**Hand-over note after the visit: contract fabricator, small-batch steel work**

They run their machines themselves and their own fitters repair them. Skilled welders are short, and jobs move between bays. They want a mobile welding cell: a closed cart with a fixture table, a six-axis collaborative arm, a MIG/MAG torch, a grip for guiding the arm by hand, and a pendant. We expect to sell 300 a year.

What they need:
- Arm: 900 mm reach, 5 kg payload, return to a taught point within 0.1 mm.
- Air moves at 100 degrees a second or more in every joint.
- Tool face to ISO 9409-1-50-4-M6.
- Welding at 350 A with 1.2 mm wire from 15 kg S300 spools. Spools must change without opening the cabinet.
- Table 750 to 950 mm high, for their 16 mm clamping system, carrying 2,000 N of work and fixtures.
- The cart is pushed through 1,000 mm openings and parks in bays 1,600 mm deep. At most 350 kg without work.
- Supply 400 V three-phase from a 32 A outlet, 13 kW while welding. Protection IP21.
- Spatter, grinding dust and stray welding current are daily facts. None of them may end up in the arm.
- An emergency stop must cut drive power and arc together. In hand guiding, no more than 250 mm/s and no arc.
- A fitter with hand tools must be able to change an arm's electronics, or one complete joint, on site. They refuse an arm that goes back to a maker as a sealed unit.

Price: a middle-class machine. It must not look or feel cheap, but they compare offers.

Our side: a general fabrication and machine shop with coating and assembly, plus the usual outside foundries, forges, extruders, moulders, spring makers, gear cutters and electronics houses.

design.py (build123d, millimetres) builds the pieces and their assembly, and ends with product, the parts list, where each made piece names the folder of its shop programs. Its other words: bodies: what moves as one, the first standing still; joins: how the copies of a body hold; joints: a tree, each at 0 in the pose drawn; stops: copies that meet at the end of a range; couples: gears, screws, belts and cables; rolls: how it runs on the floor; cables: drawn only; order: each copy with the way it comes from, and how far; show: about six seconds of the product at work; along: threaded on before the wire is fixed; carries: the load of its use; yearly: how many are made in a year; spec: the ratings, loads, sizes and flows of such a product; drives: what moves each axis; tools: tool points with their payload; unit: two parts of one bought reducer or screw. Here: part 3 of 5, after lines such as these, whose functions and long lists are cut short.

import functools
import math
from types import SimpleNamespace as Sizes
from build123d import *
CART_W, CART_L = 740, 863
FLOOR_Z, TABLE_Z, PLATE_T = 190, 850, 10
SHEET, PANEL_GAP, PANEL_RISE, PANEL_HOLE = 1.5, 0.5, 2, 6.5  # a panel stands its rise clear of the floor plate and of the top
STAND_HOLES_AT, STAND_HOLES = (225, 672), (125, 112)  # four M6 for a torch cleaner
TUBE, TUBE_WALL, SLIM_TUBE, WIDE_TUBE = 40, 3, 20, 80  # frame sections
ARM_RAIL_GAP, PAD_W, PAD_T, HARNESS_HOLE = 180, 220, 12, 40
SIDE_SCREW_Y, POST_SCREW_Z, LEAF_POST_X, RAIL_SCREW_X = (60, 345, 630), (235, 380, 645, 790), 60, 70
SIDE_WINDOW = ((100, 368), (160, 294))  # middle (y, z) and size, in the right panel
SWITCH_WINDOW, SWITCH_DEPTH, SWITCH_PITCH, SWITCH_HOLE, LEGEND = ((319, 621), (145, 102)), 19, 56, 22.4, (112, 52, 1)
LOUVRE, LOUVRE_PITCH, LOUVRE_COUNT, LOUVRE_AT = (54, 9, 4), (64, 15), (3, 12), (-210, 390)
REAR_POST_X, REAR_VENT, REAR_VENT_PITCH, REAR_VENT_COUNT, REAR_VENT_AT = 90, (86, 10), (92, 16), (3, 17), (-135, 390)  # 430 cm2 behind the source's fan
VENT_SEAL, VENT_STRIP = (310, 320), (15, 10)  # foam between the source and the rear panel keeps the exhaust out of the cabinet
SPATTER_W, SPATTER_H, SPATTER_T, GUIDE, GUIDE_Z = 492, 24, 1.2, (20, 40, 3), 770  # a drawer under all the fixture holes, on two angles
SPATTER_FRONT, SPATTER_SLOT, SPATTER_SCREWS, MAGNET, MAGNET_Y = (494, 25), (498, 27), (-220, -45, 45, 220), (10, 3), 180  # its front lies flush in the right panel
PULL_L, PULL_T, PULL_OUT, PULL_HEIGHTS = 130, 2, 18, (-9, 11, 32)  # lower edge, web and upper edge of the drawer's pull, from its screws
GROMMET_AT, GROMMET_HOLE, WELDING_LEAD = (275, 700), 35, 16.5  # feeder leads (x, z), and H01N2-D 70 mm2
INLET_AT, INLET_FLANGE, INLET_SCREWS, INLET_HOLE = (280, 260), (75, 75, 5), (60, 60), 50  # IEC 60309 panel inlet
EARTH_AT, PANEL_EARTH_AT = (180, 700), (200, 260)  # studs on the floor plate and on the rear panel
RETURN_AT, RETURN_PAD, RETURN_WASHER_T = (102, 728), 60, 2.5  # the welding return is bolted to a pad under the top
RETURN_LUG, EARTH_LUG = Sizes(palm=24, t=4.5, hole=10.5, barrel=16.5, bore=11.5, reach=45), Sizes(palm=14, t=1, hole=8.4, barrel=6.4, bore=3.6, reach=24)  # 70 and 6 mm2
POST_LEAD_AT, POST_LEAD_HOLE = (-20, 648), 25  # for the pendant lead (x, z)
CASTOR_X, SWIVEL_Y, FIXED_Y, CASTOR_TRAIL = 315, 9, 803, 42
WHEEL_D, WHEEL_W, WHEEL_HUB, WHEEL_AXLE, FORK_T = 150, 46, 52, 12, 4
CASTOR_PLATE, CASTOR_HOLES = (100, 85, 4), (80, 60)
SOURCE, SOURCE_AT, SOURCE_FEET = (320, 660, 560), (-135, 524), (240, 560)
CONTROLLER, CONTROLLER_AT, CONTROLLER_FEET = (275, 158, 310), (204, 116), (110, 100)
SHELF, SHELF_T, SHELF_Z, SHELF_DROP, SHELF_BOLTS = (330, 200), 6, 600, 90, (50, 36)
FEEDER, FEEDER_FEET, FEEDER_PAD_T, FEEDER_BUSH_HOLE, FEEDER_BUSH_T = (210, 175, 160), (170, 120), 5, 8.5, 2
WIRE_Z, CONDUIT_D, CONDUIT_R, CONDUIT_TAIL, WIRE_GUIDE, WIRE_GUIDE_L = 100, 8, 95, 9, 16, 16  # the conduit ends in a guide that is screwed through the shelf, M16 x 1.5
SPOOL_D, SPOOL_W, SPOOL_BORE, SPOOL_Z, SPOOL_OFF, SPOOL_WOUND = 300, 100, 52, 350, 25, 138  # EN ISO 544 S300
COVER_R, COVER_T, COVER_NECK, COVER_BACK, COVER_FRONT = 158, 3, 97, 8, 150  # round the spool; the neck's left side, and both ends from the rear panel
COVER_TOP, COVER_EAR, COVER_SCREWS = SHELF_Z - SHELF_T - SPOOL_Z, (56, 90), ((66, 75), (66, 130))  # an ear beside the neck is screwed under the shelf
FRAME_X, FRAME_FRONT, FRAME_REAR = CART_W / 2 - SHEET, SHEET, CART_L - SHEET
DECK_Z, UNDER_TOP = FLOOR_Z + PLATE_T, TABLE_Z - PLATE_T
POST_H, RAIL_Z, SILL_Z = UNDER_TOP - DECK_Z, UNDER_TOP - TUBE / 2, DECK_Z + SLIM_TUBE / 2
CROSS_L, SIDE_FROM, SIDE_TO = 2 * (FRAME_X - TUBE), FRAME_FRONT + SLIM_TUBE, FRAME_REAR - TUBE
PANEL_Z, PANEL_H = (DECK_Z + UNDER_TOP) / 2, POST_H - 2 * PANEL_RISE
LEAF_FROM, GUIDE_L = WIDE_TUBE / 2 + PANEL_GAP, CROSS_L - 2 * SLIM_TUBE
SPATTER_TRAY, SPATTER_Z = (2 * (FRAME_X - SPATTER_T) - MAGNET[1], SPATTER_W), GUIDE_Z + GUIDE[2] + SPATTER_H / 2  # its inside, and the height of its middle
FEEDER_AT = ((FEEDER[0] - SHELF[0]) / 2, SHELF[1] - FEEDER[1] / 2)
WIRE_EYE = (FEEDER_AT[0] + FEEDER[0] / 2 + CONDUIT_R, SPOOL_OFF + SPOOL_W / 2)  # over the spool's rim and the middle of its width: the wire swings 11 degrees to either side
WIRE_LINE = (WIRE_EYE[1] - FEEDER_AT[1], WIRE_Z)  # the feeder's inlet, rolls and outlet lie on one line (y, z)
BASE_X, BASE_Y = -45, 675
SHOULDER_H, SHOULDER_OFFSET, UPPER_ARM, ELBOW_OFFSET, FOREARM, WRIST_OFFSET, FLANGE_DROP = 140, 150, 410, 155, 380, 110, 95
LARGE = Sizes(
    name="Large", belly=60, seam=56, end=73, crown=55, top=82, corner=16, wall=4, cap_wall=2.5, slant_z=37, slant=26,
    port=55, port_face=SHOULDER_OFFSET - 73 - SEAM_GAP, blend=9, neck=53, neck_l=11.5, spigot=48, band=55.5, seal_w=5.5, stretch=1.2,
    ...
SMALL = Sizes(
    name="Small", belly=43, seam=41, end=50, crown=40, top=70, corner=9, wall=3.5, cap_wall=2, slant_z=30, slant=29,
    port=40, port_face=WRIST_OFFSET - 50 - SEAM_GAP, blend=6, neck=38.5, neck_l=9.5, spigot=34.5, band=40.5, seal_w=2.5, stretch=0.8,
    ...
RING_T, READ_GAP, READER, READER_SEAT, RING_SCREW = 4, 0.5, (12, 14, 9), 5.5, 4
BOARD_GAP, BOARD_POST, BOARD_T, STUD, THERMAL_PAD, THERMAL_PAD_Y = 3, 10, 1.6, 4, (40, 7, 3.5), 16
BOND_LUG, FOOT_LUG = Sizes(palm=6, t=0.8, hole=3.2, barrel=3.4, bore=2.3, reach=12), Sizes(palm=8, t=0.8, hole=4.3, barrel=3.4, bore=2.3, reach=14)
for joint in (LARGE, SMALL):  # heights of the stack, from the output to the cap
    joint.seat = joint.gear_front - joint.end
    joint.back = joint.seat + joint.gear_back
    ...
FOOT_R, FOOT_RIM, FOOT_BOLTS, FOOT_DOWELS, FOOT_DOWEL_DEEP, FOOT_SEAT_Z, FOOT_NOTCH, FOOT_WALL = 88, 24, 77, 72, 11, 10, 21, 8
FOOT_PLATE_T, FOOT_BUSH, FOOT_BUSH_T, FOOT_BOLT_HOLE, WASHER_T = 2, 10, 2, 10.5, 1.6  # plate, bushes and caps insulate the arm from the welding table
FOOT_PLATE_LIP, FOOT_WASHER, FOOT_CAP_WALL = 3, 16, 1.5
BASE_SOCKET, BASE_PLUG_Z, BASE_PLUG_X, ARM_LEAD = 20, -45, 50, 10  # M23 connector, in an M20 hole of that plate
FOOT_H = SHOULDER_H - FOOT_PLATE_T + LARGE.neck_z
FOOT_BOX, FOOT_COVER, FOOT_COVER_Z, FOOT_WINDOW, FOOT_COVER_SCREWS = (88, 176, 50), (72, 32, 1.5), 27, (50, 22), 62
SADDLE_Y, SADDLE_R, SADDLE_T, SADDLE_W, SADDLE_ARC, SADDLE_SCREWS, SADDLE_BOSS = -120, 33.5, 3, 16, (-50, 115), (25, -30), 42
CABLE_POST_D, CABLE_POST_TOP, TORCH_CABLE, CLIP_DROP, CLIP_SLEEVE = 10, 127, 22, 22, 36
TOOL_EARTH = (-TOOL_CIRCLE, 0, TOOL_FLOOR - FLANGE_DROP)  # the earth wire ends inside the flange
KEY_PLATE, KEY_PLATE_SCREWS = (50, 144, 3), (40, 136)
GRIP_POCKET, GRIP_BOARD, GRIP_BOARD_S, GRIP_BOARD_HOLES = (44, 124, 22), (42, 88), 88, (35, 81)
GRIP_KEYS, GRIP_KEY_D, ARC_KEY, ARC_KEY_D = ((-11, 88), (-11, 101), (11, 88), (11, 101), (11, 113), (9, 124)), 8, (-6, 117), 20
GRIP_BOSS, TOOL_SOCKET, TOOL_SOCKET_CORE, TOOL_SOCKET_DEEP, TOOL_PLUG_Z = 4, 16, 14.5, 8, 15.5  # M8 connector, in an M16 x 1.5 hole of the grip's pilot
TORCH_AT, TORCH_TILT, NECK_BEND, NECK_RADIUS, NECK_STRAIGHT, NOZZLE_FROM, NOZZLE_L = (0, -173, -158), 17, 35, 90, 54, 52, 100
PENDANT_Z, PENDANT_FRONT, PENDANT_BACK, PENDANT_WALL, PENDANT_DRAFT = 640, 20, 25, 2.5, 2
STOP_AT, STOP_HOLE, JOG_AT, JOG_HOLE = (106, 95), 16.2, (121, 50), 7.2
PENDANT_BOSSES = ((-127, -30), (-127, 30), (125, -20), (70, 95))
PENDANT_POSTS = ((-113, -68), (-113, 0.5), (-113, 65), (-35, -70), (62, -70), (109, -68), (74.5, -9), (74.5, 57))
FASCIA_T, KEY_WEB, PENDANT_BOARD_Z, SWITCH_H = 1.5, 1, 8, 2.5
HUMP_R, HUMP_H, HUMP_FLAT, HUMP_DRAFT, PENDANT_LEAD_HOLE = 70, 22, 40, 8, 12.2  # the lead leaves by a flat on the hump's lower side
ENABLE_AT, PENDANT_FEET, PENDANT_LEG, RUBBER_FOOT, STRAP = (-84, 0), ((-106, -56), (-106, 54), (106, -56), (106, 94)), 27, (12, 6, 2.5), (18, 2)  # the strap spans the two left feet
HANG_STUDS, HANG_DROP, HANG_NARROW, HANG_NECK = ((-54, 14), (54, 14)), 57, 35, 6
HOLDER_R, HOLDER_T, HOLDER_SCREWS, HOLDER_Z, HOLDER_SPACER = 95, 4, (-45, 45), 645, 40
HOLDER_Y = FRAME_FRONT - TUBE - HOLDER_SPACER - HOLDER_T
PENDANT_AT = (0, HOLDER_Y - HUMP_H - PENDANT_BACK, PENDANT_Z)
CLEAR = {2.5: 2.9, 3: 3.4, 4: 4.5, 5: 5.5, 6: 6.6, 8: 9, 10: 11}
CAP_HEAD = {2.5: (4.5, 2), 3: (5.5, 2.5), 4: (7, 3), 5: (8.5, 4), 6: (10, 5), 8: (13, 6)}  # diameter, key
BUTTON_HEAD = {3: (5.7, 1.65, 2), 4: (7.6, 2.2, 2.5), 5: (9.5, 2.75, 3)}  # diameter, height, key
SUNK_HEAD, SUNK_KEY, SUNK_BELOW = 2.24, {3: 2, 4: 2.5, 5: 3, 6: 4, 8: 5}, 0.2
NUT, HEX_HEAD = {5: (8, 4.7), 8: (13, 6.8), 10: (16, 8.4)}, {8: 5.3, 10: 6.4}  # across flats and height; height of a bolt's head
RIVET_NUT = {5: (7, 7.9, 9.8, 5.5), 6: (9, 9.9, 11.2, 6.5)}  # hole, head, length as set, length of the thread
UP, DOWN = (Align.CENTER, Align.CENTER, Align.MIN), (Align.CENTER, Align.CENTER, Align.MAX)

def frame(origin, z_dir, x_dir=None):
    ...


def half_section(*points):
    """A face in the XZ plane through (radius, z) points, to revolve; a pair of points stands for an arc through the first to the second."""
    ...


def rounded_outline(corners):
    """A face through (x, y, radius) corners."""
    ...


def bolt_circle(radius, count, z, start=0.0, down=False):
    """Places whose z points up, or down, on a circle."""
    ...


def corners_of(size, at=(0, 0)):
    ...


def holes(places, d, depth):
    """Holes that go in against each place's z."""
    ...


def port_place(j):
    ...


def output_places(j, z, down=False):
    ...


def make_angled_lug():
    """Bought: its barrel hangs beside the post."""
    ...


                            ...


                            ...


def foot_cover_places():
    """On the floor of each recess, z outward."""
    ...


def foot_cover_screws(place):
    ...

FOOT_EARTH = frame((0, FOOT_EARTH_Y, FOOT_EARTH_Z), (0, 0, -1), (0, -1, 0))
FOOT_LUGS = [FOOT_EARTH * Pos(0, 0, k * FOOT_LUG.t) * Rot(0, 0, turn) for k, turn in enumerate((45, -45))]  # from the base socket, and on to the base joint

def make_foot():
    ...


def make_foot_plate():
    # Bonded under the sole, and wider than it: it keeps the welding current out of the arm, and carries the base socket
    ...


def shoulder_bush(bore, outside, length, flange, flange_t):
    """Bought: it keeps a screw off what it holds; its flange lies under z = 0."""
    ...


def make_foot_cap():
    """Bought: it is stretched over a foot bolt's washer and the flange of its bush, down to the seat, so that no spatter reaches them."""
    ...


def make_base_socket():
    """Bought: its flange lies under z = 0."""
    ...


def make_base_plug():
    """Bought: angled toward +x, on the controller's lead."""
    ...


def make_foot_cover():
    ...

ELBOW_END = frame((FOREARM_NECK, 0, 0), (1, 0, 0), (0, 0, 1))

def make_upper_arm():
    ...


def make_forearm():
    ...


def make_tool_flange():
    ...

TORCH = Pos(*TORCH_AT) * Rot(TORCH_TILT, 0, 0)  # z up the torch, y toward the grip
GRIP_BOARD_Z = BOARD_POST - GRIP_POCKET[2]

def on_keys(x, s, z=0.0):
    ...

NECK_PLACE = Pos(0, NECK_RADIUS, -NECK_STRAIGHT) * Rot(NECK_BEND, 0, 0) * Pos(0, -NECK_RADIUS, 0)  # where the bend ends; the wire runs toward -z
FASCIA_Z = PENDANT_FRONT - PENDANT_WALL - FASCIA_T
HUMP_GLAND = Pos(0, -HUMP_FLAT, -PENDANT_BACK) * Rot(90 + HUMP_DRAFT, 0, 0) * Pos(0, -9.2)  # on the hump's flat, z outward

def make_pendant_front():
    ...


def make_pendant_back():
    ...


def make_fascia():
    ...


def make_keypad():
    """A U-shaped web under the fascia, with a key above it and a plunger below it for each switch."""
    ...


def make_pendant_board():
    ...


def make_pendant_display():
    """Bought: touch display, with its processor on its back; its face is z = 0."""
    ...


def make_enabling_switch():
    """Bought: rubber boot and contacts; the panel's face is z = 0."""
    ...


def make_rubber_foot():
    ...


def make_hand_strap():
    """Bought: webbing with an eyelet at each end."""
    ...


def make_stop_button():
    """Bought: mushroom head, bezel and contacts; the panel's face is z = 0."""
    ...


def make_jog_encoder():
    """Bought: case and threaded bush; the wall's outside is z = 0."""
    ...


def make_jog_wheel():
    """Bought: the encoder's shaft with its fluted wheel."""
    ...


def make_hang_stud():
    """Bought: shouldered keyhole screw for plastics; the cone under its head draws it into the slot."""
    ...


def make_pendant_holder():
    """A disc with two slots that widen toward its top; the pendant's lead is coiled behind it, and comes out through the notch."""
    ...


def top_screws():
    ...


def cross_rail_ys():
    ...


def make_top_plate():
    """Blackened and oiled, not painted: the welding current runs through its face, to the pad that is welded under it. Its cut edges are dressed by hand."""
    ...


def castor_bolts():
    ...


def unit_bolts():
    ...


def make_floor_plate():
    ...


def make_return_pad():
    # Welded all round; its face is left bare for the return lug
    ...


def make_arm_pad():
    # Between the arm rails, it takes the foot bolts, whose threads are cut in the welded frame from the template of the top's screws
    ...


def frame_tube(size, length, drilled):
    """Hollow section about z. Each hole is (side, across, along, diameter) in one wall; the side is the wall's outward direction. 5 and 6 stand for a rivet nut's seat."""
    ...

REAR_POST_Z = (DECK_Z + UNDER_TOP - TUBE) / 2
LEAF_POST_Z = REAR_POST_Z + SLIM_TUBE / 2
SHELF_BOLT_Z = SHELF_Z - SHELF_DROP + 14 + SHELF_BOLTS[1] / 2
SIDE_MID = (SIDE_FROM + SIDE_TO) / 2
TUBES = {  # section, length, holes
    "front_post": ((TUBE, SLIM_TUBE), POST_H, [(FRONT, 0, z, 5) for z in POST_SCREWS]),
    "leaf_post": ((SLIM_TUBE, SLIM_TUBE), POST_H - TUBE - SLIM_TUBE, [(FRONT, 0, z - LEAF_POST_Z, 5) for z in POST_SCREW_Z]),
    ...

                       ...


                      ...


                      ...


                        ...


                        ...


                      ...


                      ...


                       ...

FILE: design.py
def make_front_sill(): return frame_tube(*TUBES["front_sill"])


POST_X = FRAME_X - TUBE / 2
SIDE_SCREWS = [(y, z) for y in SIDE_SCREW_Y for z in (SILL_Z, RAIL_Z)] + [(FRAME_REAR - TUBE / 2, z) for z in POST_SCREW_Z]
LEAF_SCREWS = [(x, z) for x in (LEAF_POST_X, POST_X) for z in POST_SCREW_Z]
REAR_SCREWS = [(side * x, z) for side in (-1, 1) for x, z in [(RAIL_SCREW_X, RAIL_Z)] + [(POST_X, z) for z in POST_SCREW_Z]]


def panel_outline(start, end, screws):
    """Flat, with y as the height above the floor."""
    with BuildSketch() as outline:
        with Locations(((start + end) / 2, PANEL_Z)):
            Rectangle(end - start, PANEL_H)
        with Locations(*screws):
            Circle(PANEL_HOLE / 2, mode=Mode.SUBTRACT)
    return outline.sketch


def side_panel(*windows):
    with BuildPart() as panel:
        with BuildSketch():
            add(panel_outline(0, CART_L, SIDE_SCREWS))
            for middle, size in windows:
                with Locations(middle):
                    RectangleRounded(*size, 3, mode=Mode.SUBTRACT)
        extrude(amount=SHEET)
    return panel.part


GUIDE_YS = cross_rail_ys()[0] + TUBE / 2, cross_rail_ys()[2] - TUBE / 2
SPATTER_Y = sum(GUIDE_YS) / 2


def make_right_panel(): return side_panel(SIDE_WINDOW, ((SPATTER_Y, SPATTER_Z), SPATTER_SLOT))
def make_left_panel(): return side_panel(SWITCH_WINDOW)


def make_right_leaf():
    with BuildPart() as leaf:
        extrude(panel_outline(LEAF_FROM, FRAME_X - PANEL_GAP, LEAF_SCREWS), SHEET)
    return leaf.part


def louvre_hood(lower=0.0):
    """Open toward -y, falling to its other three sides."""
    long, wide, high = LOUVRE
    with BuildPart() as hood:
        extrude(Plane.YZ * rounded_outline([(-wide / 2, 0, 0), (wide / 2, 0, 0), (-wide / 2, high, 0)]), long / 2, both=True)
        extrude(Plane.XZ * rounded_outline([(-long / 2, 0, 0), (long / 2, 0, 0), (long / 2 - high, high, 0), (high - long / 2, high, 0)]), wide, both=True, mode=Mode.INTERSECT)
        if lower:
            Box(long, wide, lower, align=DOWN)
    return hood.part


def make_left_leaf():
    with BuildPart() as leaf:
        extrude(panel_outline(PANEL_GAP - FRAME_X, -LEAF_FROM, [(-x, z) for x, z in LEAF_SCREWS]), SHEET)
        with Locations((*LOUVRE_AT, SHEET)), GridLocations(*LOUVRE_PITCH, *LOUVRE_COUNT):
            add(louvre_hood())
        with Locations(LOUVRE_AT), GridLocations(*LOUVRE_PITCH, *LOUVRE_COUNT):
            add(louvre_hood(1), mode=Mode.SUBTRACT)
    return leaf.part


def shelf_bolts():
    return corners_of(SHELF_BOLTS, (REAR_POST_X, SHELF_BOLT_Z))


def spindle_bolts():
    return corners_of((SHELF_BOLTS[0], 70), (REAR_POST_X, SPOOL_Z))


def make_rear_panel():
    with BuildPart() as panel:
        with BuildSketch():
            add(panel_outline(PANEL_GAP - FRAME_X, FRAME_X - PANEL_GAP, REAR_SCREWS))
            with Locations(REAR_VENT_AT), GridLocations(*REAR_VENT_PITCH, *REAR_VENT_COUNT):
                SlotOverall(*REAR_VENT, mode=Mode.SUBTRACT)
            for places, d in (([GROMMET_AT], GROMMET_HOLE), ([INLET_AT], INLET_HOLE), (corners_of(INLET_SCREWS, INLET_AT), CLEAR[5]),
                              ([PANEL_EARTH_AT], CLEAR[8]), (shelf_bolts() + spindle_bolts(), 8)):
                with Locations(*places):
                    Circle(d / 2, mode=Mode.SUBTRACT)
        extrude(amount=SHEET)
    return panel.part


def make_vent_seal():
    """Bought: foam strip, stuck on the rear panel as a frame round the slots."""
    with BuildPart() as seal:
        with BuildSketch():
            Rectangle(*VENT_SEAL)
            Rectangle(*[size - 2 * VENT_STRIP[0] for size in VENT_SEAL], mode=Mode.SUBTRACT)
        extrude(amount=VENT_STRIP[1])
    return seal.part


def bent_section(legs, t):
    """Section of a strip along a line with square corners, bent with an inside radius of one thickness."""
    with BuildSketch() as section:
        with BuildLine():
            line = FilletPolyline(*legs, radius=1.5 * t, mode=Mode.PRIVATE)
            sides = [line.offset_2d(t / 2, side=side, closed=False) for side in (Side.LEFT, Side.RIGHT)]
            add(sides)
            for end in (line @ 0, line @ 1):
                Line(*[side.vertices().sort_by_distance(end)[0] for side in sides])
        make_face()
    return section.sketch


def folded_tray(inside, depth, t):
    """Four sides folded up from a floor whose upper face is z = 0; depth is over all."""
    w, h = inside[0] + t, inside[1] + t
    with BuildPart() as tray:
        for plane, span, across in ((Plane.XZ, w, h), (Plane.YZ, h, w)):
            section = bent_section([(-span / 2, depth - t), (-span / 2, -t / 2), (span / 2, -t / 2), (span / 2, depth - t)], t)
            extrude(plane * section, across / 2 - 1.5 * t - 1, both=True)
    return tray.part


def make_switch_tray():
    """Its rim is welded behind the window."""
    with BuildPart() as tray:
        add(folded_tray(SWITCH_WINDOW[1], SWITCH_DEPTH, SHEET))
        holes([Pos(side * SWITCH_PITCH / 2, 0) for side in (-1, 1)], SWITCH_HOLE, SHEET)
    return tray.part


def make_spatter_tray():
    """Catches what falls through the fixture holes. It is drawn out through the right panel; two magnets hold it home against the left one."""
    with BuildPart() as tray:
        add(folded_tray(SPATTER_TRAY, SPATTER_H, SPATTER_T))
        holes([frame((SPATTER_TRAY[0] / 2 + SPATTER_T, y, SPATTER_H / 2 - SPATTER_T), (1, 0, 0)) for y in SPATTER_SCREWS], CLEAR[5], SPATTER_T)
    return tray.part


def make_tray_front():
    with BuildPart() as front:
        with BuildSketch():
            RectangleRounded(*SPATTER_FRONT, 2)
        extrude(amount=SHEET)
        holes([Pos(y, 0, SHEET) for y in SPATTER_SCREWS], CLEAR[5], SHEET)
    return front.part


def make_tray_pull():
    (low, web, high), t = PULL_HEIGHTS, PULL_T
    with BuildPart() as pull:
        extrude(Plane.YZ * bent_section([(low, t / 2), (web, t / 2), (web, PULL_OUT - t / 2), (high, PULL_OUT - t / 2)], t), PULL_L / 2, both=True)
        holes([Pos(y, 0, t) for y in SPATTER_SCREWS[1:3]], CLEAR[5], t)
    return pull.part


def make_tray_guide():
    with BuildPart() as guide:
        with BuildSketch():
            Rectangle(GUIDE[0], GUIDE[2], align=Align.MIN)
            Rectangle(GUIDE[2], GUIDE[1], align=Align.MIN)
        extrude(amount=GUIDE_L / 2, both=True)
    return guide.part


def make_legend_plate():
    with BuildPart() as plate:
        with BuildSketch():
            RectangleRounded(*LEGEND[:2], 4)
        extrude(amount=-LEGEND[2])
        holes([Pos(side * SWITCH_PITCH / 2, 0) for side in (-1, 1)], SWITCH_HOLE, LEGEND[2])
    return plate.part


def panel_switch(lock):
    """Bought: 22 mm operator; the panel's face is z = 0. The selector is a lock, with its key drawn."""
    with BuildPart() as switch:
        revolve(half_section((0, -20), (11, -20), (11, 0), (15, 0), (15, 7), (13.5, 9), (13.5, 13), (12, 14), (0, 14)), Axis.Z)
        with Locations((0, -11.5, -14), (0, 11.5, -14)):  # flats that key the contact block
            Box(22, 4, 6, align=DOWN, mode=Mode.SUBTRACT)
        if lock:
            with BuildSketch(Plane.XY.offset(14)):
                Circle(10)
                Circle(9.4, mode=Mode.SUBTRACT)
                Rectangle(2, 8)
            extrude(amount=-3, mode=Mode.SUBTRACT)
    return switch.part


def make_contact_block():
    """Bought: it clips on the operator's barrel."""
    with BuildPart() as block:
        with Locations((0, 0, -14)):
            Box(30, 38, 30, align=DOWN)
        with BuildSketch(Plane.XY.offset(-14)):
            Circle(11)
            Rectangle(22, 19, mode=Mode.INTERSECT)
        extrude(amount=-6, mode=Mode.SUBTRACT)
    return block.part


def panel_nut(thread_d, across, height):
    """Bought with what it holds; it hangs from z = 0."""
    with BuildPart() as nut:
        with BuildSketch():
            RegularPolygon(across / 2, 8, major_radius=False)
            Circle(thread_d / 2, mode=Mode.SUBTRACT)
        extrude(amount=-height)
    return nut.part


def make_feeder_shelf():
    with BuildPart() as shelf:
        extrude(Plane.YZ * bent_section([(SHELF_T / 2, -SHELF_DROP), (SHELF_T / 2, -SHELF_T / 2), (SHELF[1], -SHELF_T / 2)], SHELF_T), SHELF[0] / 2, both=True)
        holes([frame((x - REAR_POST_X, SHELF_T, z - SHELF_Z), (0, 1, 0)) for x, z in shelf_bolts()], CLEAR[6], SHELF_T)
        holes([Pos(x, y) for x, y in corners_of(FEEDER_FEET, FEEDER_AT)], FEEDER_BUSH_HOLE, SHELF_T)
        holes([Pos(*WIRE_EYE)], WIRE_GUIDE, SHELF_T)
        holes([Pos(x, y) for x, y in COVER_SCREWS], 5, SHELF_T)
    return shelf.part


def make_feeder_pad():
    # Insulates the feeder from the cart
    with BuildPart() as pad:
        with BuildSketch():
            RectangleRounded(*FEEDER[:2], 8)
        extrude(amount=FEEDER_PAD_T)
        holes([Pos(x, y, FEEDER_PAD_T) for x, y in corners_of(FEEDER_FEET)], CLEAR[6], FEEDER_PAD_T)
    return pad.part


# ---- Bought units of the cart
def unit_case(size, feet, thread):
    """A sheet case on four tapped feet."""
    with BuildPart() as case:
        with Locations((0, 0, 6)):
            Box(size[0], size[1], size[2] - 6, align=UP)
        fillet(case.edges().filter_by(Axis.Y), 8)
        with Locations(*corners_of(feet)):
            Cylinder(12, 6, align=UP)
        holes([frame((x, y, 0), (0, 0, -1)) for x, y in corners_of(feet)], thread, 14)
    return case.part


def sockets(place, spots):
    """Round sockets (x, y, diameter) that stand out of a face."""
    with Locations(place):
        for x, y, d in spots:
            with Locations((x, y, 0)):
                Cylinder(d / 2, 14, align=UP)
            with Locations((x, y, 14)):
                Cylinder(d / 2 - 2.5, 8, align=DOWN, mode=Mode.SUBTRACT)


def grille(place, at, size, count):
    with BuildSketch(Plane(place)) as slots:
        with Locations(at), GridLocations(1, size[1] * 2.2, 1, count):
            SlotOverall(*size)
    extrude(slots.sketch, -3, mode=Mode.SUBTRACT)


SOURCE_FACE = frame((SOURCE[0] / 2, 0, 0), (1, 0, 0), (0, 1, 0))
SOURCE_SOCKETS = ((234, 490, 34), (174, 490, 34), (114, 490, 24), (-236, 420, 24), (234, 90, 30))  # plus, return, feeder control, robot link, mains
CONTROLLER_FACE = frame((CONTROLLER[0] / 2, 0, 0), (1, 0, 0), (0, 1, 0))
CONTROLLER_BACK = frame((0, CONTROLLER[1] / 2, 0), (0, 1, 0), (-1, 0, 0))
CONTROLLER_SOCKETS = ((-90, 270, 28), (-45, 270, 20), (0, 270, 20), (45, 270, 20), (CONTROLLER_AT[0] - INLET_AT[0], 60, 30), (-30, 90, 30))  # arm, pendant, welder link, switches, mains in and out
FEEDER_INLET, FEEDER_OUTLET = (frame((side * FEEDER[0] / 2, *WIRE_LINE), (side, 0, 0), (0, 0, -1)) for side in (1, -1))
FEEDER_SIDE = frame((FEEDER[0] / 2, 0, 0), (1, 0, 0), (0, 1, 0))
FEEDER_SOCKETS = ((35, 112, 30), (35, 70, 22), (62, 36, 14))  # welding current, control, gas


def make_welding_source():
    with BuildPart() as source:
        add(unit_case(SOURCE, SOURCE_FEET, 8))
        sockets(SOURCE_FACE, SOURCE_SOCKETS)
        for side in (-1, 1):
            grille(frame((0, side * SOURCE[1] / 2, 0), (0, side, 0), (-side, 0, 0)), (0, 190), (250, 10), 12)
    return source.part


def make_controller():
    with BuildPart() as case:
        add(unit_case(CONTROLLER, CONTROLLER_FEET, 8))
        sockets(CONTROLLER_BACK, CONTROLLER_SOCKETS)
        sockets(CONTROLLER_FACE, ((45, 250, 40), (-30, 240, 16), (-30, 125, 16)))  # isolator, service and field bus sockets
        grille(CONTROLLER_FACE, (0, 60), (120, 4), 7)
        with Locations(CONTROLLER_FACE * Pos(10, 165)):  # terminal strip of the inputs and outputs
            Box(110, 14, 10, align=UP)
    return case.part


def make_wire_feeder():
    with BuildPart() as feeder:
        add(unit_case(FEEDER, FEEDER_FEET, 6))
        sockets(FEEDER_OUTLET, ((0, 0, 44),))  # Euro torch connector
        sockets(FEEDER_SIDE, FEEDER_SOCKETS)
        holes([FEEDER_INLET], CONDUIT_D, 15)
    return feeder.part


CONDUIT_END = Pos(CONDUIT_R, 0, 0) * Rot(0, 90, 0) * Pos(-CONDUIT_R, 0, CONDUIT_TAIL)


def make_wire_conduit():
    """Bought: it sleeves the live wire from the guide to the feeder's inlet, whose face is z = 0."""
    with BuildPart() as conduit:
        with BuildSketch() as ring:
            Circle(CONDUIT_D / 2)
            Circle(2, mode=Mode.SUBTRACT)
        revolve(axis=Axis((CONDUIT_R, 0, 0), (0, 1, 0)), revolution_arc=90)
        extrude(ring.sketch, -15)
        extrude(CONDUIT_END * ring.sketch, -CONDUIT_TAIL)
    return conduit.part


def make_wire_guide():
    """Bought: an insulating bulkhead fitting that holds the conduit's end, with a flared ceramic eye; the shelf's underside is z = 0."""
    r, floor = WIRE_GUIDE / 2, WIRE_GUIDE_L - CONDUIT_TAIL
    with BuildPart() as guide:
        with BuildSketch():
            RegularPolygon(11, 6, major_radius=False)
            Circle(r, mode=Mode.SUBTRACT)
        extrude(amount=-6)
        revolve(half_section((1, floor), (CONDUIT_D / 2, floor), (CONDUIT_D / 2, WIRE_GUIDE_L), (r, WIRE_GUIDE_L), (r, -18), (r - 2, -18), ((2.3, -12.5), (1, -6))), Axis.Z)
    return guide.part


def make_spool_spindle():
    with BuildPart() as spindle:
        with BuildSketch():
            RectangleRounded(SHELF_BOLTS[0] + 20, 90, 8)
        extrude(amount=5)
        holes([Pos(x, y, 5) for x, y in corners_of((SHELF_BOLTS[0], 70))], CLEAR[6], 5)
        revolve(half_section((0, 5), (22, 5), (22, SPOOL_OFF - 6), (12, SPOOL_OFF - 6), (12, SPOOL_OFF + SPOOL_W), (16, SPOOL_OFF + SPOOL_W), (16, SPOOL_OFF + SPOOL_W + 6), (0, SPOOL_OFF + SPOOL_W + 6)), Axis.Z)
    return spindle.part


def make_spool_hub():
    r, end = SPOOL_BORE / 2 - 0.25, SPOOL_OFF + SPOOL_W
    with BuildPart() as hub:
        revolve(half_section((12.05, SPOOL_OFF - 6), (34, SPOOL_OFF - 6), (34, SPOOL_OFF), (r, SPOOL_OFF), (r, end), (24, end), (24, end + 18), (17, end + 18), (17, end), (12.05, end)), Axis.Z)
    return hub.part


def make_spool_nut():
    with BuildPart() as nut:
        Cylinder(38, 16, align=UP)
        with PolarLocations(42, 8):
            Cylinder(8, 16, align=UP, mode=Mode.SUBTRACT)
        Hole(24)
    return nut.part


def cover_outline(less=0.0, past=0.0):
    """Round the spool, with a neck on the right in which the wire rises to the shelf."""
    r, left, top = COVER_R - less, COVER_NECK + less, COVER_TOP + past
    return half_section((r, 0), ((-r, 0), (left, math.sqrt(r * r - left * left))), (left, top), (r, top)).face()


def make_spool_cover():
    """Insulates the live wire. Cut from sheet, bent hot and cemented; y points away from the rear panel."""
    with BuildPart() as cover:
        extrude(Pos(0, COVER_BACK, 0) * cover_outline(), COVER_FRONT - COVER_BACK, dir=(0, 1, 0))
        extrude(cover_outline(COVER_T, 10), COVER_FRONT - COVER_T, dir=(0, 1, 0), mode=Mode.SUBTRACT)
        Box(3 * COVER_R, SPOOL_OFF, 3 * COVER_R, align=(Align.MAX, Align.MIN, Align.CENTER), mode=Mode.SUBTRACT)  # leaves the source's exhaust free
        with Locations((0, 0, COVER_TOP)):  # clears the shelf's bend
            Box(3 * COVER_R, 14, 8, align=(Align.CENTER, Align.MIN, Align.MAX), mode=Mode.SUBTRACT)
        with Locations((COVER_NECK + 1, COVER_FRONT, COVER_TOP)):
            Box(*COVER_EAR, COVER_T, align=(Align.MAX, Align.MAX, Align.MAX))
        holes([Pos(x, y, COVER_TOP) for x, y in COVER_SCREWS], CLEAR[5], COVER_T)
    return cover.part


def make_wire_spool():
    r, bore = SPOOL_D / 2, SPOOL_BORE / 2
    with BuildPart() as spool:
        revolve(half_section((bore, 0), (r, 0), (r, 4), (SPOOL_WOUND, 4), (SPOOL_WOUND, SPOOL_W - 4), (r, SPOOL_W - 4), (r, SPOOL_W), (100, SPOOL_W), (98, SPOOL_W - 8), (42, SPOOL_W - 8), (40, SPOOL_W), (bore, SPOOL_W)), Axis.Z)
    return spool.part


def grommet(hole, wall):
    r = hole / 2
    with BuildPart() as ring:
        revolve(half_section((r - 3.5, -2), (r + 2, -2), (r + 2, 0), (r, 0), (r, wall), (r + 2, wall), (r + 2, wall + 2), (r - 3.5, wall + 2)), Axis.Z)
    return ring.part


def make_mains_inlet():
    """Bought: IEC 60309 appliance inlet with its terminal cover; the panel's face is z = 0."""
    r, t = INLET_HOLE / 2 - 1, INLET_FLANGE[2]
    with BuildPart() as inlet:
        with BuildSketch():
            RectangleRounded(*INLET_FLANGE[:2], 6)
        extrude(amount=t)
        revolve(half_section((0, -24), (r, -24), (r, 0), (31.7, 0), (31.7, 50), (29.3, 50), (29.3, t), (0, t)), Axis.Z)
        with Locations(*bolt_circle(15, 5, t, 90)):
            Cylinder(3, 40, align=UP)
        holes([Pos(x, y, t) for x, y in corners_of(INLET_SCREWS)], CLEAR[5], t)
    return inlet.part


def lug_mouth(size):
    return frame((size.reach, 0, size.barrel / 2), (1, 0, 0))


def cable_lug(size):
    """Bought: crimp lug; its barrel lies along x."""
    with BuildPart() as lug:
        with BuildSketch():
            with Locations((size.reach / 8, 0)):
                SlotCenterToCenter(size.reach / 4, size.palm)
            Circle(size.hole / 2, mode=Mode.SUBTRACT)
        extrude(amount=size.t)
        with Locations(lug_mouth(size)):
            Cylinder(size.barrel / 2, 0.6 * size.reach, align=DOWN)
        holes([lug_mouth(size)], size.bore, 0.45 * size.reach)
    return lug.part


def make_pendant_gland():
    """Bought: M12 cable gland; the wall's outside is z = 0."""
    with BuildPart() as gland:
        revolve(half_section((3.1, -8), (6, -8), (6, 0), (7.5, 0), (7.5, 14), (5, 18), (3.1, 18)), Axis.Z)
    return gland.part


AXLE_Z = WHEEL_D / 2 - FLOOR_Z  # castors hang from z = 0, and roll along x

def castor_plate():
    with BuildPart() as plate:
        with BuildSketch():
            RectangleRounded(*CASTOR_PLATE[:2], 8)
        extrude(amount=-CASTOR_PLATE[2])
        holes([Pos(x, y) for x, y in corners_of(CASTOR_HOLES)], CLEAR[8], CASTOR_PLATE[2])
    return plate.part


def castor_legs(x, top, crown):
    """Two pressed legs from the crown, which spans crown along x, to the axle bolt at x."""
    with BuildPart() as legs:
        with BuildSketch(Plane.XZ):
            with Locations((sum(crown) / 2, top - 5)):
                Rectangle(crown[1] - crown[0], 10)
            with Locations((x, AXLE_Z)):
                Circle(16)
            make_hull()
        extrude(amount=WHEEL_HUB / 2 + FORK_T, both=True)
        with Locations((0, 0, top - FORK_T)):
            Box(2 * WHEEL_D, WHEEL_HUB, FLOOR_Z, align=DOWN, mode=Mode.SUBTRACT)
        with Locations(frame((x, 0, AXLE_Z), (0, 1, 0))):
            Cylinder(WHEEL_AXLE / 2, WHEEL_HUB + 2 * FORK_T)
        for side in (-1, 1):
            with BuildSketch(Plane((x, side * (WHEEL_HUB / 2 + FORK_T), AXLE_Z), (1, 0, 0), (0, side, 0))):
                RegularPolygon(9, 6, major_radius=False)
            extrude(amount=8)
    return legs.part


def make_swivel_plate():
    with BuildPart() as plate:
        add(castor_plate())
        revolve(half_section((0, -4), (34, -4), (37, -10), (37, -13), (8, -13), (8, -24.2), (14, -24.2), (14, -28), (0, -28)), Axis.Z)  # upper race and king pin
    return plate.part


def make_swivel_fork():
    """With the brake pedal, released."""
    with BuildPart() as fork:
        add(castor_legs(-CASTOR_TRAIL, -20, (-32, 34)))
        revolve(half_section((0, -13.1), (37, -13.1), (37, -16), (33, -20), (0, -20)), Axis.Z)
        pedal = rounded_outline([(-74, -24, 0), (-94, -27, 6), (-124, -52, 6), (-146, -56, 0), (-146, -60, 0), (-121, -57, 6), (-91, -32, 0), (-74, -29, 0)])
        extrude(Plane.XZ * pedal, WHEEL_HUB / 2, both=True)
        cheek = rounded_outline([(-20, -24, 0), (-76, -24, 0), (-94, -28, 0), (-118, -50, 0), (-104, -60, 8), (-20, -60, 0)])
        for side in (-1, 1):  # the brake's cheeks, and their rivets
            extrude(Plane.XZ.offset(side * WHEEL_HUB / 2) * cheek, -side * 2)
            with Locations(*[frame((x, side * WHEEL_HUB / 2, z), (0, side, 0)) for x, z in ((-18, -34), (-24, -54), (-62, -34), (-92, -46))]):
                Cylinder(3.5, FORK_T + 1.5, align=UP)
        holes([Pos(0, 0, -13)], 16.2, 11)
        holes([Pos(0, 0, -24.1)], 29, 5)
    return fork.part


def make_fixed_bracket():
    with BuildPart() as bracket:
        add(castor_plate())
        add(castor_legs(0, 0, (-28, 28)))
        for side in (-1, 1):  # a pressed bead down each leg
            with BuildSketch(Plane((0, side * (WHEEL_HUB / 2 + FORK_T), AXLE_Z / 2 + 3), (0, 0, 1), (0, side, 0))):
                SlotOverall(-AXLE_Z - 28, 16)
            extrude(amount=3, taper=40)
    return bracket.part


def make_wheel():
    r, w, hub, bore = WHEEL_D / 2, WHEEL_W / 2, WHEEL_HUB / 2 - 0.2, WHEEL_AXLE / 2 + 0.1
    side = [(bore, hub), (16, hub), (18, w - 4), (r - 17, w - 4), (r - 15, w), (r - 6, w)]
    with BuildPart() as wheel:
        revolve(half_section(*side, ((r - 2.3, w - 1.8), (r - 0.7, w - 6)), ((r, 0), (r - 0.7, 6 - w)), ((r - 2.3, 1.8 - w), (r - 6, -w)), *[(x, -z) for x, z in side[-2::-1]]), Axis.Z)
    return wheel.part


# ---- Standard parts
def screw(d, length, head, key, key_z):
    """head: half section from the shank's top outward and back to the axis."""
    with BuildPart() as part:
        revolve(half_section((0, -length), (0.4 * d, -length), (d / 2, 0.1 * d - length), *head), Axis.Z)
        if key:
            with BuildSketch(Plane.XY.offset(key_z)):
                RegularPolygon(key / 2, 6, major_radius=False)
            extrude(amount=-0.45 * d, mode=Mode.SUBTRACT)
    return part.part


def cap_screw(d, length):
    r = CAP_HEAD[d][0] / 2
    return screw(d, length, [(d / 2, 0), (r, 0), (r, 0.9 * d), (r - 0.08 * d, d), (0, d)], CAP_HEAD[d][1], d)


def button_screw(d, length):
    across, high, key = BUTTON_HEAD[d]
    return screw(d, length, [(d / 2, 0), (across / 2, 0), (across / 2, 0.15 * high), (0.45 * across, 0.4 * high), (0.6 * key, high), (0, high)], key, high)


def sunk_screw(d, length):
    r = SUNK_HEAD * d / 2
    return screw(d, length, [(d / 2, d / 2 - r), (r, 0), (0, 0)], SUNK_KEY[d], 0)


def set_screw(d, length):
    return screw(d, length, [(d / 2, 0), (0, 0)], d / 2, 0)


def make_thumb_screw():
    return screw(5, 8, [(2.5, 0), (5, 0), (5, 7.5), (10, 7.5), (10, 11.5), (0, 11.5)], 0, 0)


def make_tapping_screw():
    return screw(2.9, 9.5, [(1.45, 0), (2.75, 0), (2.75, 1.3), (1.8, 2.4), (0, 2.4)], 0, 0)


def hex_bolt(length, d=8):
    with BuildPart() as bolt:
        add(screw(d, length, [(d / 2, 0), (0, 0)], 0, 0))
        with BuildSketch():
            RegularPolygon(NUT[d][0] / 2, 6, major_radius=False)
        extrude(amount=HEX_HEAD[d])
    return bolt.part


def hex_nut(d):
    with BuildPart() as nut:
        with BuildSketch():
            RegularPolygon(NUT[d][0] / 2, 6, major_radius=False)
            Circle(d / 2, mode=Mode.SUBTRACT)
        extrude(amount=NUT[d][1])
    return nut.part


def washer(bore, outside, t):
    with BuildPart() as part:
        Cylinder(outside / 2, t, align=UP)
        Hole(bore / 2)
    return part.part


def rivet_nut(d):
    # Set flush with z = 0; the collar that it folds behind the wall is left off
    (hole, head, length, threaded), neck = RIVET_NUT[d], d / 2 + 0.3
    with BuildPart() as nut:
        revolve(half_section((neck, 0), (head / 2, 0), (hole / 2, (hole - head) / 2), (hole / 2, 0.4 - length), (hole / 2 - 0.4, -length), (d / 2, -length), (d / 2, threaded - length), (neck, threaded - length)), Axis.Z)
    return nut.part


def standoff(length, stud=STUD):
    with BuildPart() as post:
        with BuildSketch():
            RegularPolygon(2.5, 6, major_radius=False)
        extrude(amount=length)
        Cylinder(1.5, stud, align=DOWN)
        holes([Pos(0, 0, length)], 3, 6)
    return post.part


def pin(d, length, bore=0):
    with BuildPart() as part:
        Cylinder(d / 2, length, align=UP)
        chamfer(part.edges().filter_by(GeomType.CIRCLE), 0.4)
        if bore:
            Hole(bore / 2)
    return part.part


# ---- Where things stand
SHOULDER_Z, ELBOW_Z = TABLE_Z + SHOULDER_H, TABLE_Z + SHOULDER_H + UPPER_ARM
UPPER_X, FOREARM_X = BASE_X + SHOULDER_OFFSET, BASE_X + SHOULDER_OFFSET - ELBOW_OFFSET
WRIST_X, WRIST_Y = FOREARM_X + WRIST_OFFSET, BASE_Y - FOREARM
X, Y, Z = Vector(1, 0, 0), Vector(0, 1, 0), Vector(0, 0, 1)
LINKS = ("frame", "shoulder", "upper arm", "forearm", "wrist 1", "wrist 2", "tool")
AXES = [Sizes(name=name, j=j, k=k, place=frame(at, z, x), way=z, range=span, speed=speed, housing=LINKS[k + (k < 2)], output=LINKS[k + (k >= 2)], rotor=name + " rotor")
        for k, (name, j, at, z, x, span, speed) in enumerate((
            ("base", LARGE, (BASE_X, BASE_Y, SHOULDER_Z), Z, X, [-360, 360], 120),
            ("shoulder", LARGE, (UPPER_X, BASE_Y, SHOULDER_Z), X, Z, [-360, 360], 120),
            ("elbow", LARGE, (UPPER_X, BASE_Y, ELBOW_Z), X, -Z, [-250, 70], 150),  # 160 either way from straight
            ("wrist 1", SMALL, (FOREARM_X, WRIST_Y, ELBOW_Z), -X, Y, [-360, 360], 180),
            ("wrist 2", SMALL, (WRIST_X, WRIST_Y, ELBOW_Z), Y, -X, [-360, 360], 180),
            ("wrist 3", SMALL, (WRIST_X, WRIST_Y - WRIST_OFFSET, ELBOW_Z), Z, Y, [-360, 360], 180)))]
BASE = Pos(BASE_X, BASE_Y, TABLE_Z)
FOOT, UPPER, FORE = BASE * Pos(0, 0, FOOT_PLATE_T), Pos(UPPER_X, BASE_Y, SHOULDER_Z + LARGE.port_face), Pos(FOREARM_X, BASE_Y, ELBOW_Z)
SADDLE = FORE * Pos(0, SADDLE_Y, 0)
CLIP = SADDLE * Pos(0, 0, CABLE_POST_TOP + CLIP_DROP)
FLANGE = Pos(AXES[5].place.position)
GRIP = FLANGE * Pos(0, 0, -FLANGE_DROP)
GUN, TOOL_PORT = GRIP * TORCH, GRIP * Pos(0, 0, GRIP_BOSS)
NOZZLE = GUN * NECK_PLACE * Pos(0, 0, -NOZZLE_FROM)
PORTS = [axis.place * port_place(axis.j) for axis in AXES]
SEAMS = {  # the end of each neck, and its link; the turning seams come first, then those of the link tubes
    "Large": ((FOOT * Pos(0, 0, FOOT_H), "frame"), (PORTS[0], "shoulder"), (FORE * ELBOW_END, "forearm"), (PORTS[1], "upper arm"), (PORTS[2], "upper arm")),
    "Small": ((PORTS[4], "wrist 1"), (PORTS[5], "wrist 2"), (FLANGE * Pos(0, 0, SMALL.neck_z), "tool"), (PORTS[3], "forearm"))}
for axis in AXES:  # the output side stands as the neck does that it is screwed to
    axis.out = SEAMS[axis.j.name][axis.k % 3][0] * Pos(0, 0, -axis.j.neck_z)

PENDANT, HOLDER = frame(PENDANT_AT, -Y, X), frame((0, HOLDER_Y, HOLDER_Z), -Y, X)
HUMP, JOG = PENDANT * Pos(0, 0, -PENDANT_BACK - HUMP_H), PENDANT * frame((*JOG_AT, 0), X, Y)
FLIP = Rot(180, 0, 0)
ENABLE, LEAD_GLAND = PENDANT * Pos(*ENABLE_AT, -PENDANT_BACK) * FLIP, PENDANT * HUMP_GLAND
FRONT_WALL, REAR_WALL = frame((0, SHEET, 0), -Y, X), frame((0, CART_L, 0), -Y, X)
RIGHT_WALL, LEFT_WALL = frame((FRAME_X, 0, 0), X, Y), frame((-CART_W / 2, 0, 0), X, Y)
TRAY = frame((SWITCH_DEPTH - CART_W / 2, *SWITCH_WINDOW[0]), -X, -Y)
SWITCHES = [TRAY * Pos(side * SWITCH_PITCH / 2, 0, LEGEND[2]) for side in (-1, 1)]
SWIVELS = [Pos(side * CASTOR_X, SWIVEL_Y, FLOOR_Z) for side in (-1, 1)]
BRACKETS = [Pos(side * CASTOR_X, FIXED_Y, FLOOR_Z) * Rot(0, 0, 90) for side in (-1, 1)]
WHEELS = [frame((side * CASTOR_X, y, WHEEL_D / 2), X) for y in (SWIVEL_Y - CASTOR_TRAIL, FIXED_Y) for side in (-1, 1)]
SOURCE_PLACE, CONTROLLER_PLACE = Pos(*SOURCE_AT, DECK_Z), Pos(*CONTROLLER_AT, DECK_Z)
SHELF_PLACE = Pos(REAR_POST_X, CART_L, SHELF_Z)
FEEDER_SEAT, WIRE_PORT = SHELF_PLACE * Pos(*FEEDER_AT), SHELF_PLACE * Pos(*WIRE_EYE, -SHELF_T)
FEEDER_PLACE, SPINDLE = FEEDER_SEAT * Pos(0, 0, FEEDER_PAD_T), frame((REAR_POST_X, CART_L, SPOOL_Z), Y, X)
INLET = frame((INLET_AT[0], CART_L, INLET_AT[1]), Y, X)
TOOL_LUG = FLANGE * Pos(*TOOL_EARTH) * Pos(0, 0, BOND_LUG.t) * FLIP
RETURN, CONDUIT = frame((*RETURN_AT, UNDER_TOP - PAD_T), -Z, X), FEEDER_PLACE * FEEDER_INLET
DRAWER = frame((FRAME_X, SPATTER_Y, SPATTER_Z), X, Y)
EARTHS = (frame((*EARTH_AT, DECK_Z), Z, X), frame((PANEL_EARTH_AT[0], FRAME_REAR, PANEL_EARTH_AT[1]), -Y, Z))
POST_GLAND = frame((POST_LEAD_AT[0], FRAME_FRONT - TUBE, POST_LEAD_AT[1]), -Y, X)
SIDES = ((1, -1), (2, 1))  # number and side of the frame's left and right members
FRAME_NUTS = {  # the rivet nuts by their thread: place, and the tube that holds it
    5: [*[(frame((side * x, FRAME_FRONT, z), -Y), f"Front post-{n}" if x == POST_X else f"Leaf post-{n}") for n, side in SIDES for x, z in LEAF_SCREWS],
        *[(frame((side * FRAME_X, y, z), X * side), f"{'Rear post' if y > SIDE_TO else 'Side sill' if z == SILL_Z else 'Side rail'}-{n}") for n, side in SIDES for y, z in SIDE_SCREWS],
        *[(frame((x, FRAME_REAR, z), Y), f"Rear post-{1 + (x > 0)}" if abs(x) == POST_X else "Cross rail-2") for x, z in REAR_SCREWS],
        *[(frame((0, FRAME_FRONT - TUBE, HOLDER_Z + z), -Y), "Centre post-1") for z in HOLDER_SCREWS]],
    6: [*[(Pos(x, y, UNDER_TOP), f"Cross rail-{k // 2 + 1}") for k, (x, y) in enumerate(top_screws())],
        *[(frame((x, FRAME_REAR, z), Y), "Feeder post-1") for x, z in shelf_bolts() + spindle_bolts()]]}


def each(places, piece, on=Location()):
    return [on * at * piece for at in places]


def in_joints(j, piece, places=(Location(),)):
    """Copies in every joint of one size."""
    return [axis.place * at * piece for axis in AXES if axis.j is j for at in places]


def on_outputs(j, piece, places=(Location(),)):
    return [axis.out * at * piece for axis in AXES if axis.j is j for at in places]


def on_seams(j, piece, places, which=slice(None)):
    return [neck * at * piece for neck, _ in SEAMS[j.name][which] for at in places]


def raised(spots, z):
    return [Pos(x, y, z) for x, y in spots]


def from_below(spots, z):
    return [frame((x, y, z), -Z, X) for x, y in spots]


def output_screw_places(j): return output_places(j, -j.end - j.out_web, down=True)
def board_places(j, z): return raised(corners_of(j.board.screws), z)
def foot_bolt_places(z, down=False): return bolt_circle(FOOT_BOLTS, 4, FOOT_SEAT_Z + z, 45, down)


KEY_SEATS = [GRIP * on_keys(x, s, KEY_PLATE[2]) for x, s in (*GRIP_KEYS, ARC_KEY)]
GRIP_CORNERS, ON_GRIP_BOARD = corners_of(GRIP_BOARD_HOLES, (0, GRIP_BOARD_S)), GRIP_BOARD_Z + BOARD_T
TIP_Z, SOLE_Z = -66, -PENDANT_BACK - PENDANT_LEG

if __name__ == "__main__":
    panel_screw, board_screw, board_standoff, tapping_screw, wheel = button_screw(5, 12), button_screw(3, 6), standoff(BOARD_POST), make_tapping_screw(), make_wheel()
    large_band, small_band, ring_screw, board_spacer, long_board_screw = make_large_seam_band(), make_small_seam_band(), set_screw(2.5, RING_SCREW), pin(6, BOARD_GAP, 3.2), button_screw(3, 10)
    bond_lug, angled_lug = cable_lug(BOND_LUG), make_angled_lug()
    assembly = Compound(children=[
        Pos(0, 0, FLOOR_Z) * make_floor_plate(),  # Floor plate-1
        *each([Pos(side * POST_X, FRAME_FRONT + SLIM_TUBE / 2, PANEL_Z) for side in (-1, 1)], make_front_post()),  # Front post
        *each([Pos(side * POST_X, FRAME_REAR - TUBE / 2, PANEL_Z) for side in (-1, 1)], make_rear_post()),  # Rear post
        Pos(0, FRAME_FRONT - TUBE / 2, PANEL_Z) * make_centre_post(),  # Centre post-1
        Pos(REAR_POST_X, FRAME_REAR - TUBE / 2, REAR_POST_Z) * make_feeder_post(),  # Feeder post-1
        *each([frame((side * POST_X, SIDE_MID, RAIL_Z), Y, X) for side in (-1, 1)], make_side_rail()),  # Side rail
        *each([frame((side * (FRAME_X - SLIM_TUBE / 2), SIDE_MID, SILL_Z), Y, X) for side in (-1, 1)], make_side_sill()),  # Side sill
        *each([frame((0, y, RAIL_Z), -X if y > BASE_Y else X, Z) for y in cross_rail_ys()], make_cross_rail()),  # Cross rail
        frame((0, FRAME_FRONT + SLIM_TUBE / 2, SILL_Z), X, Z) * make_front_sill(),  # Front sill-1
        *each([Pos(side * LEAF_POST_X, FRAME_FRONT + SLIM_TUBE / 2, LEAF_POST_Z) for side in (-1, 1)], make_leaf_post()),  # Leaf post
        *each([frame((0, y, GUIDE_Z), X * side, Y * side) for y, side in zip(GUIDE_YS, (1, -1))], make_tray_guide()),  # Tray guide
        Pos(MAGNET[1] / 2, SPATTER_Y, GUIDE_Z + GUIDE[2] + SPATTER_T) * make_spatter_tray(),  # Spatter tray-1
        DRAWER * make_tray_front(),  # Tray front-1
        DRAWER * Pos(0, 0, SHEET) * make_tray_pull(),  # Tray pull-1
        *each([Pos(y, 0, SHEET + PULL_T * (abs(y) < PULL_L / 2)) for y in SPATTER_SCREWS], panel_screw, DRAWER),  # Tray screw
        *each(from_below([(y, 0) for y in SPATTER_SCREWS], -SPATTER_T), hex_nut(5), DRAWER),  # Tray nut
        *each([Pos(side * MAGNET_Y, 0, -2 * FRAME_X) for side in (-1, 1)], pin(*MAGNET), DRAWER),  # Tray magnet
        Pos(BASE_X, BASE_Y, UNDER_TOP) * make_arm_pad(),  # Arm pad-1
        *each([at for at, _ in FRAME_NUTS[5]], rivet_nut(5)),  # M5 rivet nut
        *each([at for at, _ in FRAME_NUTS[6]], rivet_nut(6)),  # M6 rivet nut
        Pos(0, 0, TABLE_Z) * make_top_plate(),  # Top plate-1
        *each(raised(top_screws(), TABLE_Z - SUNK_BELOW), sunk_screw(6, 25)),  # Top screw
        *each(raised(corners_of(STAND_HOLES, STAND_HOLES_AT), TABLE_Z - 1), set_screw(6, 8)),  # Stand plug
        FRONT_WALL * make_left_leaf(),  # Left leaf-1
        FRONT_WALL * make_right_leaf(),  # Right leaf-1
        LEFT_WALL * make_left_panel(),  # Left panel-1
        RIGHT_WALL * make_right_panel(),  # Right panel-1
        REAR_WALL * make_rear_panel(),  # Rear panel-1
        REAR_WALL * Pos(*REAR_VENT_AT, SHEET) * make_vent_seal(),  # Vent seal-1
        *each([Pos(side * x, z, SHEET) for side in (-1, 1) for x, z in LEAF_SCREWS], panel_screw, FRONT_WALL),  # Panel screw
        *each(from_below(SIDE_SCREWS, 0), panel_screw, LEFT_WALL),  # Panel screw
        *each(raised(SIDE_SCREWS, SHEET), panel_screw, RIGHT_WALL),  # Panel screw
        *each(from_below(REAR_SCREWS, 0), panel_screw, REAR_WALL),  # Panel screw
        TRAY * make_switch_tray(),  # Switch tray-1
        TRAY * Pos(0, 0, LEGEND[2]) * make_legend_plate(),  # Legend plate-1
        SWITCHES[0] * panel_switch(False),  # Start button-1
        SWITCHES[1] * panel_switch(True),  # Selector switch-1
        *each([at * Pos(0, 0, -SHEET - LEGEND[2]) for at in SWITCHES], panel_nut(22, 28, 6)),  # Switch nut
        SWITCHES[0] * make_contact_block(),  # Start contact block-1
        SWITCHES[1] * make_contact_block(),  # Selector contact block-1
        *each(SWIVELS, make_swivel_plate()),  # Castor plate
        *each([at * Rot(0, 0, 90) for at in SWIVELS], make_swivel_fork()),  # Castor fork
        *each(WHEELS[:2], wheel),  # Front wheel
        *each(BRACKETS, make_fixed_bracket()),  # Castor bracket
        *each(WHEELS[2:], wheel),  # Rear wheel
        *each(from_below(castor_bolts(), FLOOR_Z - CASTOR_PLATE[2]), hex_bolt(12)),  # Castor bolt
        SOURCE_PLACE * make_welding_source(),  # Welding source-1
        CONTROLLER_PLACE * make_controller(),  # Controller-1
        *each(from_below(unit_bolts(), FLOOR_Z), hex_bolt(20)),  # Unit bolt
        RETURN * make_return_pad(),  # Return pad-1
        RETURN * cable_lug(RETURN_LUG),  # Return lug-1
        RETURN * Pos(0, 0, RETURN_LUG.t) * washer(10.5, 30, RETURN_WASHER_T),  # Return washer-1
        RETURN * Pos(0, 0, RETURN_LUG.t + RETURN_WASHER_T) * washer(10.5, 23, RETURN_WASHER_T),  # Return spring washer-1
        RETURN * Pos(0, 0, RETURN_LUG.t + 2 * RETURN_WASHER_T) * hex_bolt(20, 10),  # Return bolt-1
        *each(EARTHS, cable_lug(EARTH_LUG)),  # Earth lug
        *each([at * Pos(0, 0, EARTH_LUG.t) for at in EARTHS], hex_bolt(12)),  # Earth bolt
        INLET * make_mains_inlet(),  # Mains inlet-1
        *each(raised(corners_of(INLET_SCREWS), INLET_FLANGE[2]), panel_screw, INLET),  # Inlet screw
        *each(from_below(corners_of(INLET_SCREWS), -SHEET), hex_nut(5), INLET),  # Inlet nut
        EARTHS[1] * FLIP * Pos(0, 0, SHEET) * hex_nut(8),  # Earth nut-1
        REAR_WALL * Pos(*GROMMET_AT) * grommet(GROMMET_HOLE, SHEET),  # Grommet-1
        POST_GLAND * Pos(0, 0, -TUBE) * grommet(POST_LEAD_HOLE, TUBE_WALL),  # Post grommet-1
        SHELF_PLACE * make_feeder_shelf(),  # Feeder shelf-1
        *each(from_below(shelf_bolts(), -SHELF_T) + from_below(spindle_bolts(), -5), cap_screw(6, 20), REAR_WALL),  # Shelf screw
        FEEDER_SEAT * make_feeder_pad(),  # Feeder pad-1
        FEEDER_PLACE * make_wire_feeder(),  # Wire feeder-1
        CONDUIT * make_wire_conduit(),  # Wire conduit-1
        WIRE_PORT * make_wire_guide(),  # Wire guide-1
        *each(raised(corners_of(FEEDER_FEET), -SHELF_T), shoulder_bush(6.3, 8, SHELF_T - 1, 22, FEEDER_BUSH_T), FEEDER_SEAT),  # Feeder bush
        *each(from_below(corners_of(FEEDER_FEET), -SHELF_T - FEEDER_BUSH_T), washer(6.4, 18, WASHER_T), FEEDER_SEAT),  # Feeder washer
        *each(from_below(corners_of(FEEDER_FEET), -SHELF_T - FEEDER_BUSH_T - WASHER_T), cap_screw(6, 25), FEEDER_SEAT),  # Feeder screw
        SPINDLE * make_spool_spindle(),  # Spool spindle-1
        SPINDLE * make_spool_hub(),  # Spool hub-1
        SPINDLE * Pos(0, 0, SPOOL_OFF) * make_wire_spool(),  # Wire spool-1
        SPINDLE * Pos(0, 0, SPOOL_OFF + SPOOL_W) * make_spool_nut(),  # Spool nut-1
        Pos(REAR_POST_X, CART_L, SPOOL_Z) * make_spool_cover(),  # Spool cover-1
        *each(from_below(COVER_SCREWS, -SHELF_T - COVER_T), make_thumb_screw(), SHELF_PLACE),  # Spool cover screw

        HOLDER * make_pendant_holder(),  # Pendant holder-1
        *each([Pos(0, y, -HOLDER_T - HOLDER_SPACER) for y in HOLDER_SCREWS], pin(10, HOLDER_SPACER, 5.3), HOLDER),  # Holder spacer
        *each([Pos(0, y, -SUNK_BELOW) for y in HOLDER_SCREWS], sunk_screw(5, 55), HOLDER),  # Holder screw
        PENDANT * make_pendant_back(),  # Pendant back-1
        PENDANT * make_pendant_front(),  # Pendant front-1
        PENDANT * Pos(0, 0, FASCIA_Z) * make_fascia(),  # Fascia-1
        PENDANT * Pos(0, 0, FASCIA_Z) * make_keypad(),  # Keypad-1
        PENDANT * Pos(0, 0, PENDANT_BOARD_Z) * make_pendant_board(),  # Pendant board-1
        PENDANT * Pos(0, 0, FASCIA_Z) * make_pendant_display(),  # Pendant display-1
        *each(raised(PENDANT_POSTS, PENDANT_BOARD_Z + BOARD_T) + from_below(PENDANT_BOSSES, -PENDANT_WALL), tapping_screw, PENDANT),  # Pendant screw
        PENDANT * Pos(*STOP_AT, PENDANT_FRONT) * make_stop_button(),  # Emergency stop button-1
        PENDANT * Pos(*STOP_AT, PENDANT_FRONT - PENDANT_WALL) * panel_nut(16, 20, 4),  # Stop button nut-1
        ENABLE * make_enabling_switch(),  # Enabling switch-1
        ENABLE * Pos(0, 0, -PENDANT_WALL) * panel_nut(16, 20, 4),  # Enabling switch nut-1
        PENDANT * Pos(0, 0, SOLE_Z + STRAP[1]) * make_hand_strap(),  # Hand strap-1
        *each(from_below(PENDANT_FEET, SOLE_Z), make_rubber_foot(), PENDANT),  # Rubber foot
        *each(from_below(PENDANT_FEET, SOLE_Z - RUBBER_FOOT[2]), tapping_screw, PENDANT),  # Rubber foot screw
        JOG * make_jog_encoder(),  # Jog encoder-1
        JOG * Pos(0, 0, 2) * panel_nut(7, 10, 2),  # Jog encoder nut-1
        JOG * make_jog_wheel(),  # Jog wheel-1
        *each(from_below(HANG_STUDS, 0), make_hang_stud(), HUMP),  # Hang stud
        *each([LEAD_GLAND, POST_GLAND], make_pendant_gland()),  # Pendant gland
        *each([LEAD_GLAND * Pos(0, 0, -PENDANT_WALL), POST_GLAND * Pos(0, 0, -TUBE_WALL)], panel_nut(12, 16, 4)),  # Gland nut

        FOOT * make_foot(),  # Foot-1
        BASE * make_foot_plate(),  # Foot plate-1
        BASE * make_base_socket(),  # Base socket-1
        FOOT * Pos(0, 0, 4) * panel_nut(BASE_SOCKET, 24, 4),  # Base socket nut-1
        BASE * make_base_plug(),  # Base plug-1
        *each(bolt_circle(FOOT_DOWELS, 2, -PLATE_T), pin(6, 20), BASE),  # Foot dowel
        *each(foot_bolt_places(0, down=True), shoulder_bush(8.3, FOOT_BUSH, FOOT_SEAT_Z + 1.5, FOOT_WASHER, FOOT_BUSH_T), FOOT),  # Foot bush
        *each(foot_bolt_places(FOOT_BUSH_T), washer(8.4, FOOT_WASHER, WASHER_T), FOOT),  # Foot washer
        *each(foot_bolt_places(FOOT_BUSH_T + WASHER_T), cap_screw(8, 40), FOOT),  # Foot bolt
        *each(foot_bolt_places(0), make_foot_cap(), FOOT),  # Foot bolt cap
        *each(FOOT_LUGS, cable_lug(FOOT_LUG), FOOT),  # Foot earth lug
        FOOT * FOOT_EARTH * Pos(0, 0, 2 * FOOT_LUG.t) * button_screw(4, 8),  # Foot earth screw-1
        *each(foot_cover_places(), make_foot_cover(), FOOT),  # Foot cover
        *each([at for place in foot_cover_places() for at in foot_cover_screws(place * Pos(0, 0, FOOT_COVER[2]))], board_screw, FOOT),  # Foot cover screw
        UPPER * make_upper_arm(),  # Upper arm-1
        FORE * make_forearm(),  # Forearm-1
        FLANGE * make_tool_flange(),  # Tool flange-1
        TOOL_LUG * angled_lug,  # Flange earth lug-1
        TOOL_LUG * FLIP * board_screw,  # Flange earth screw-1
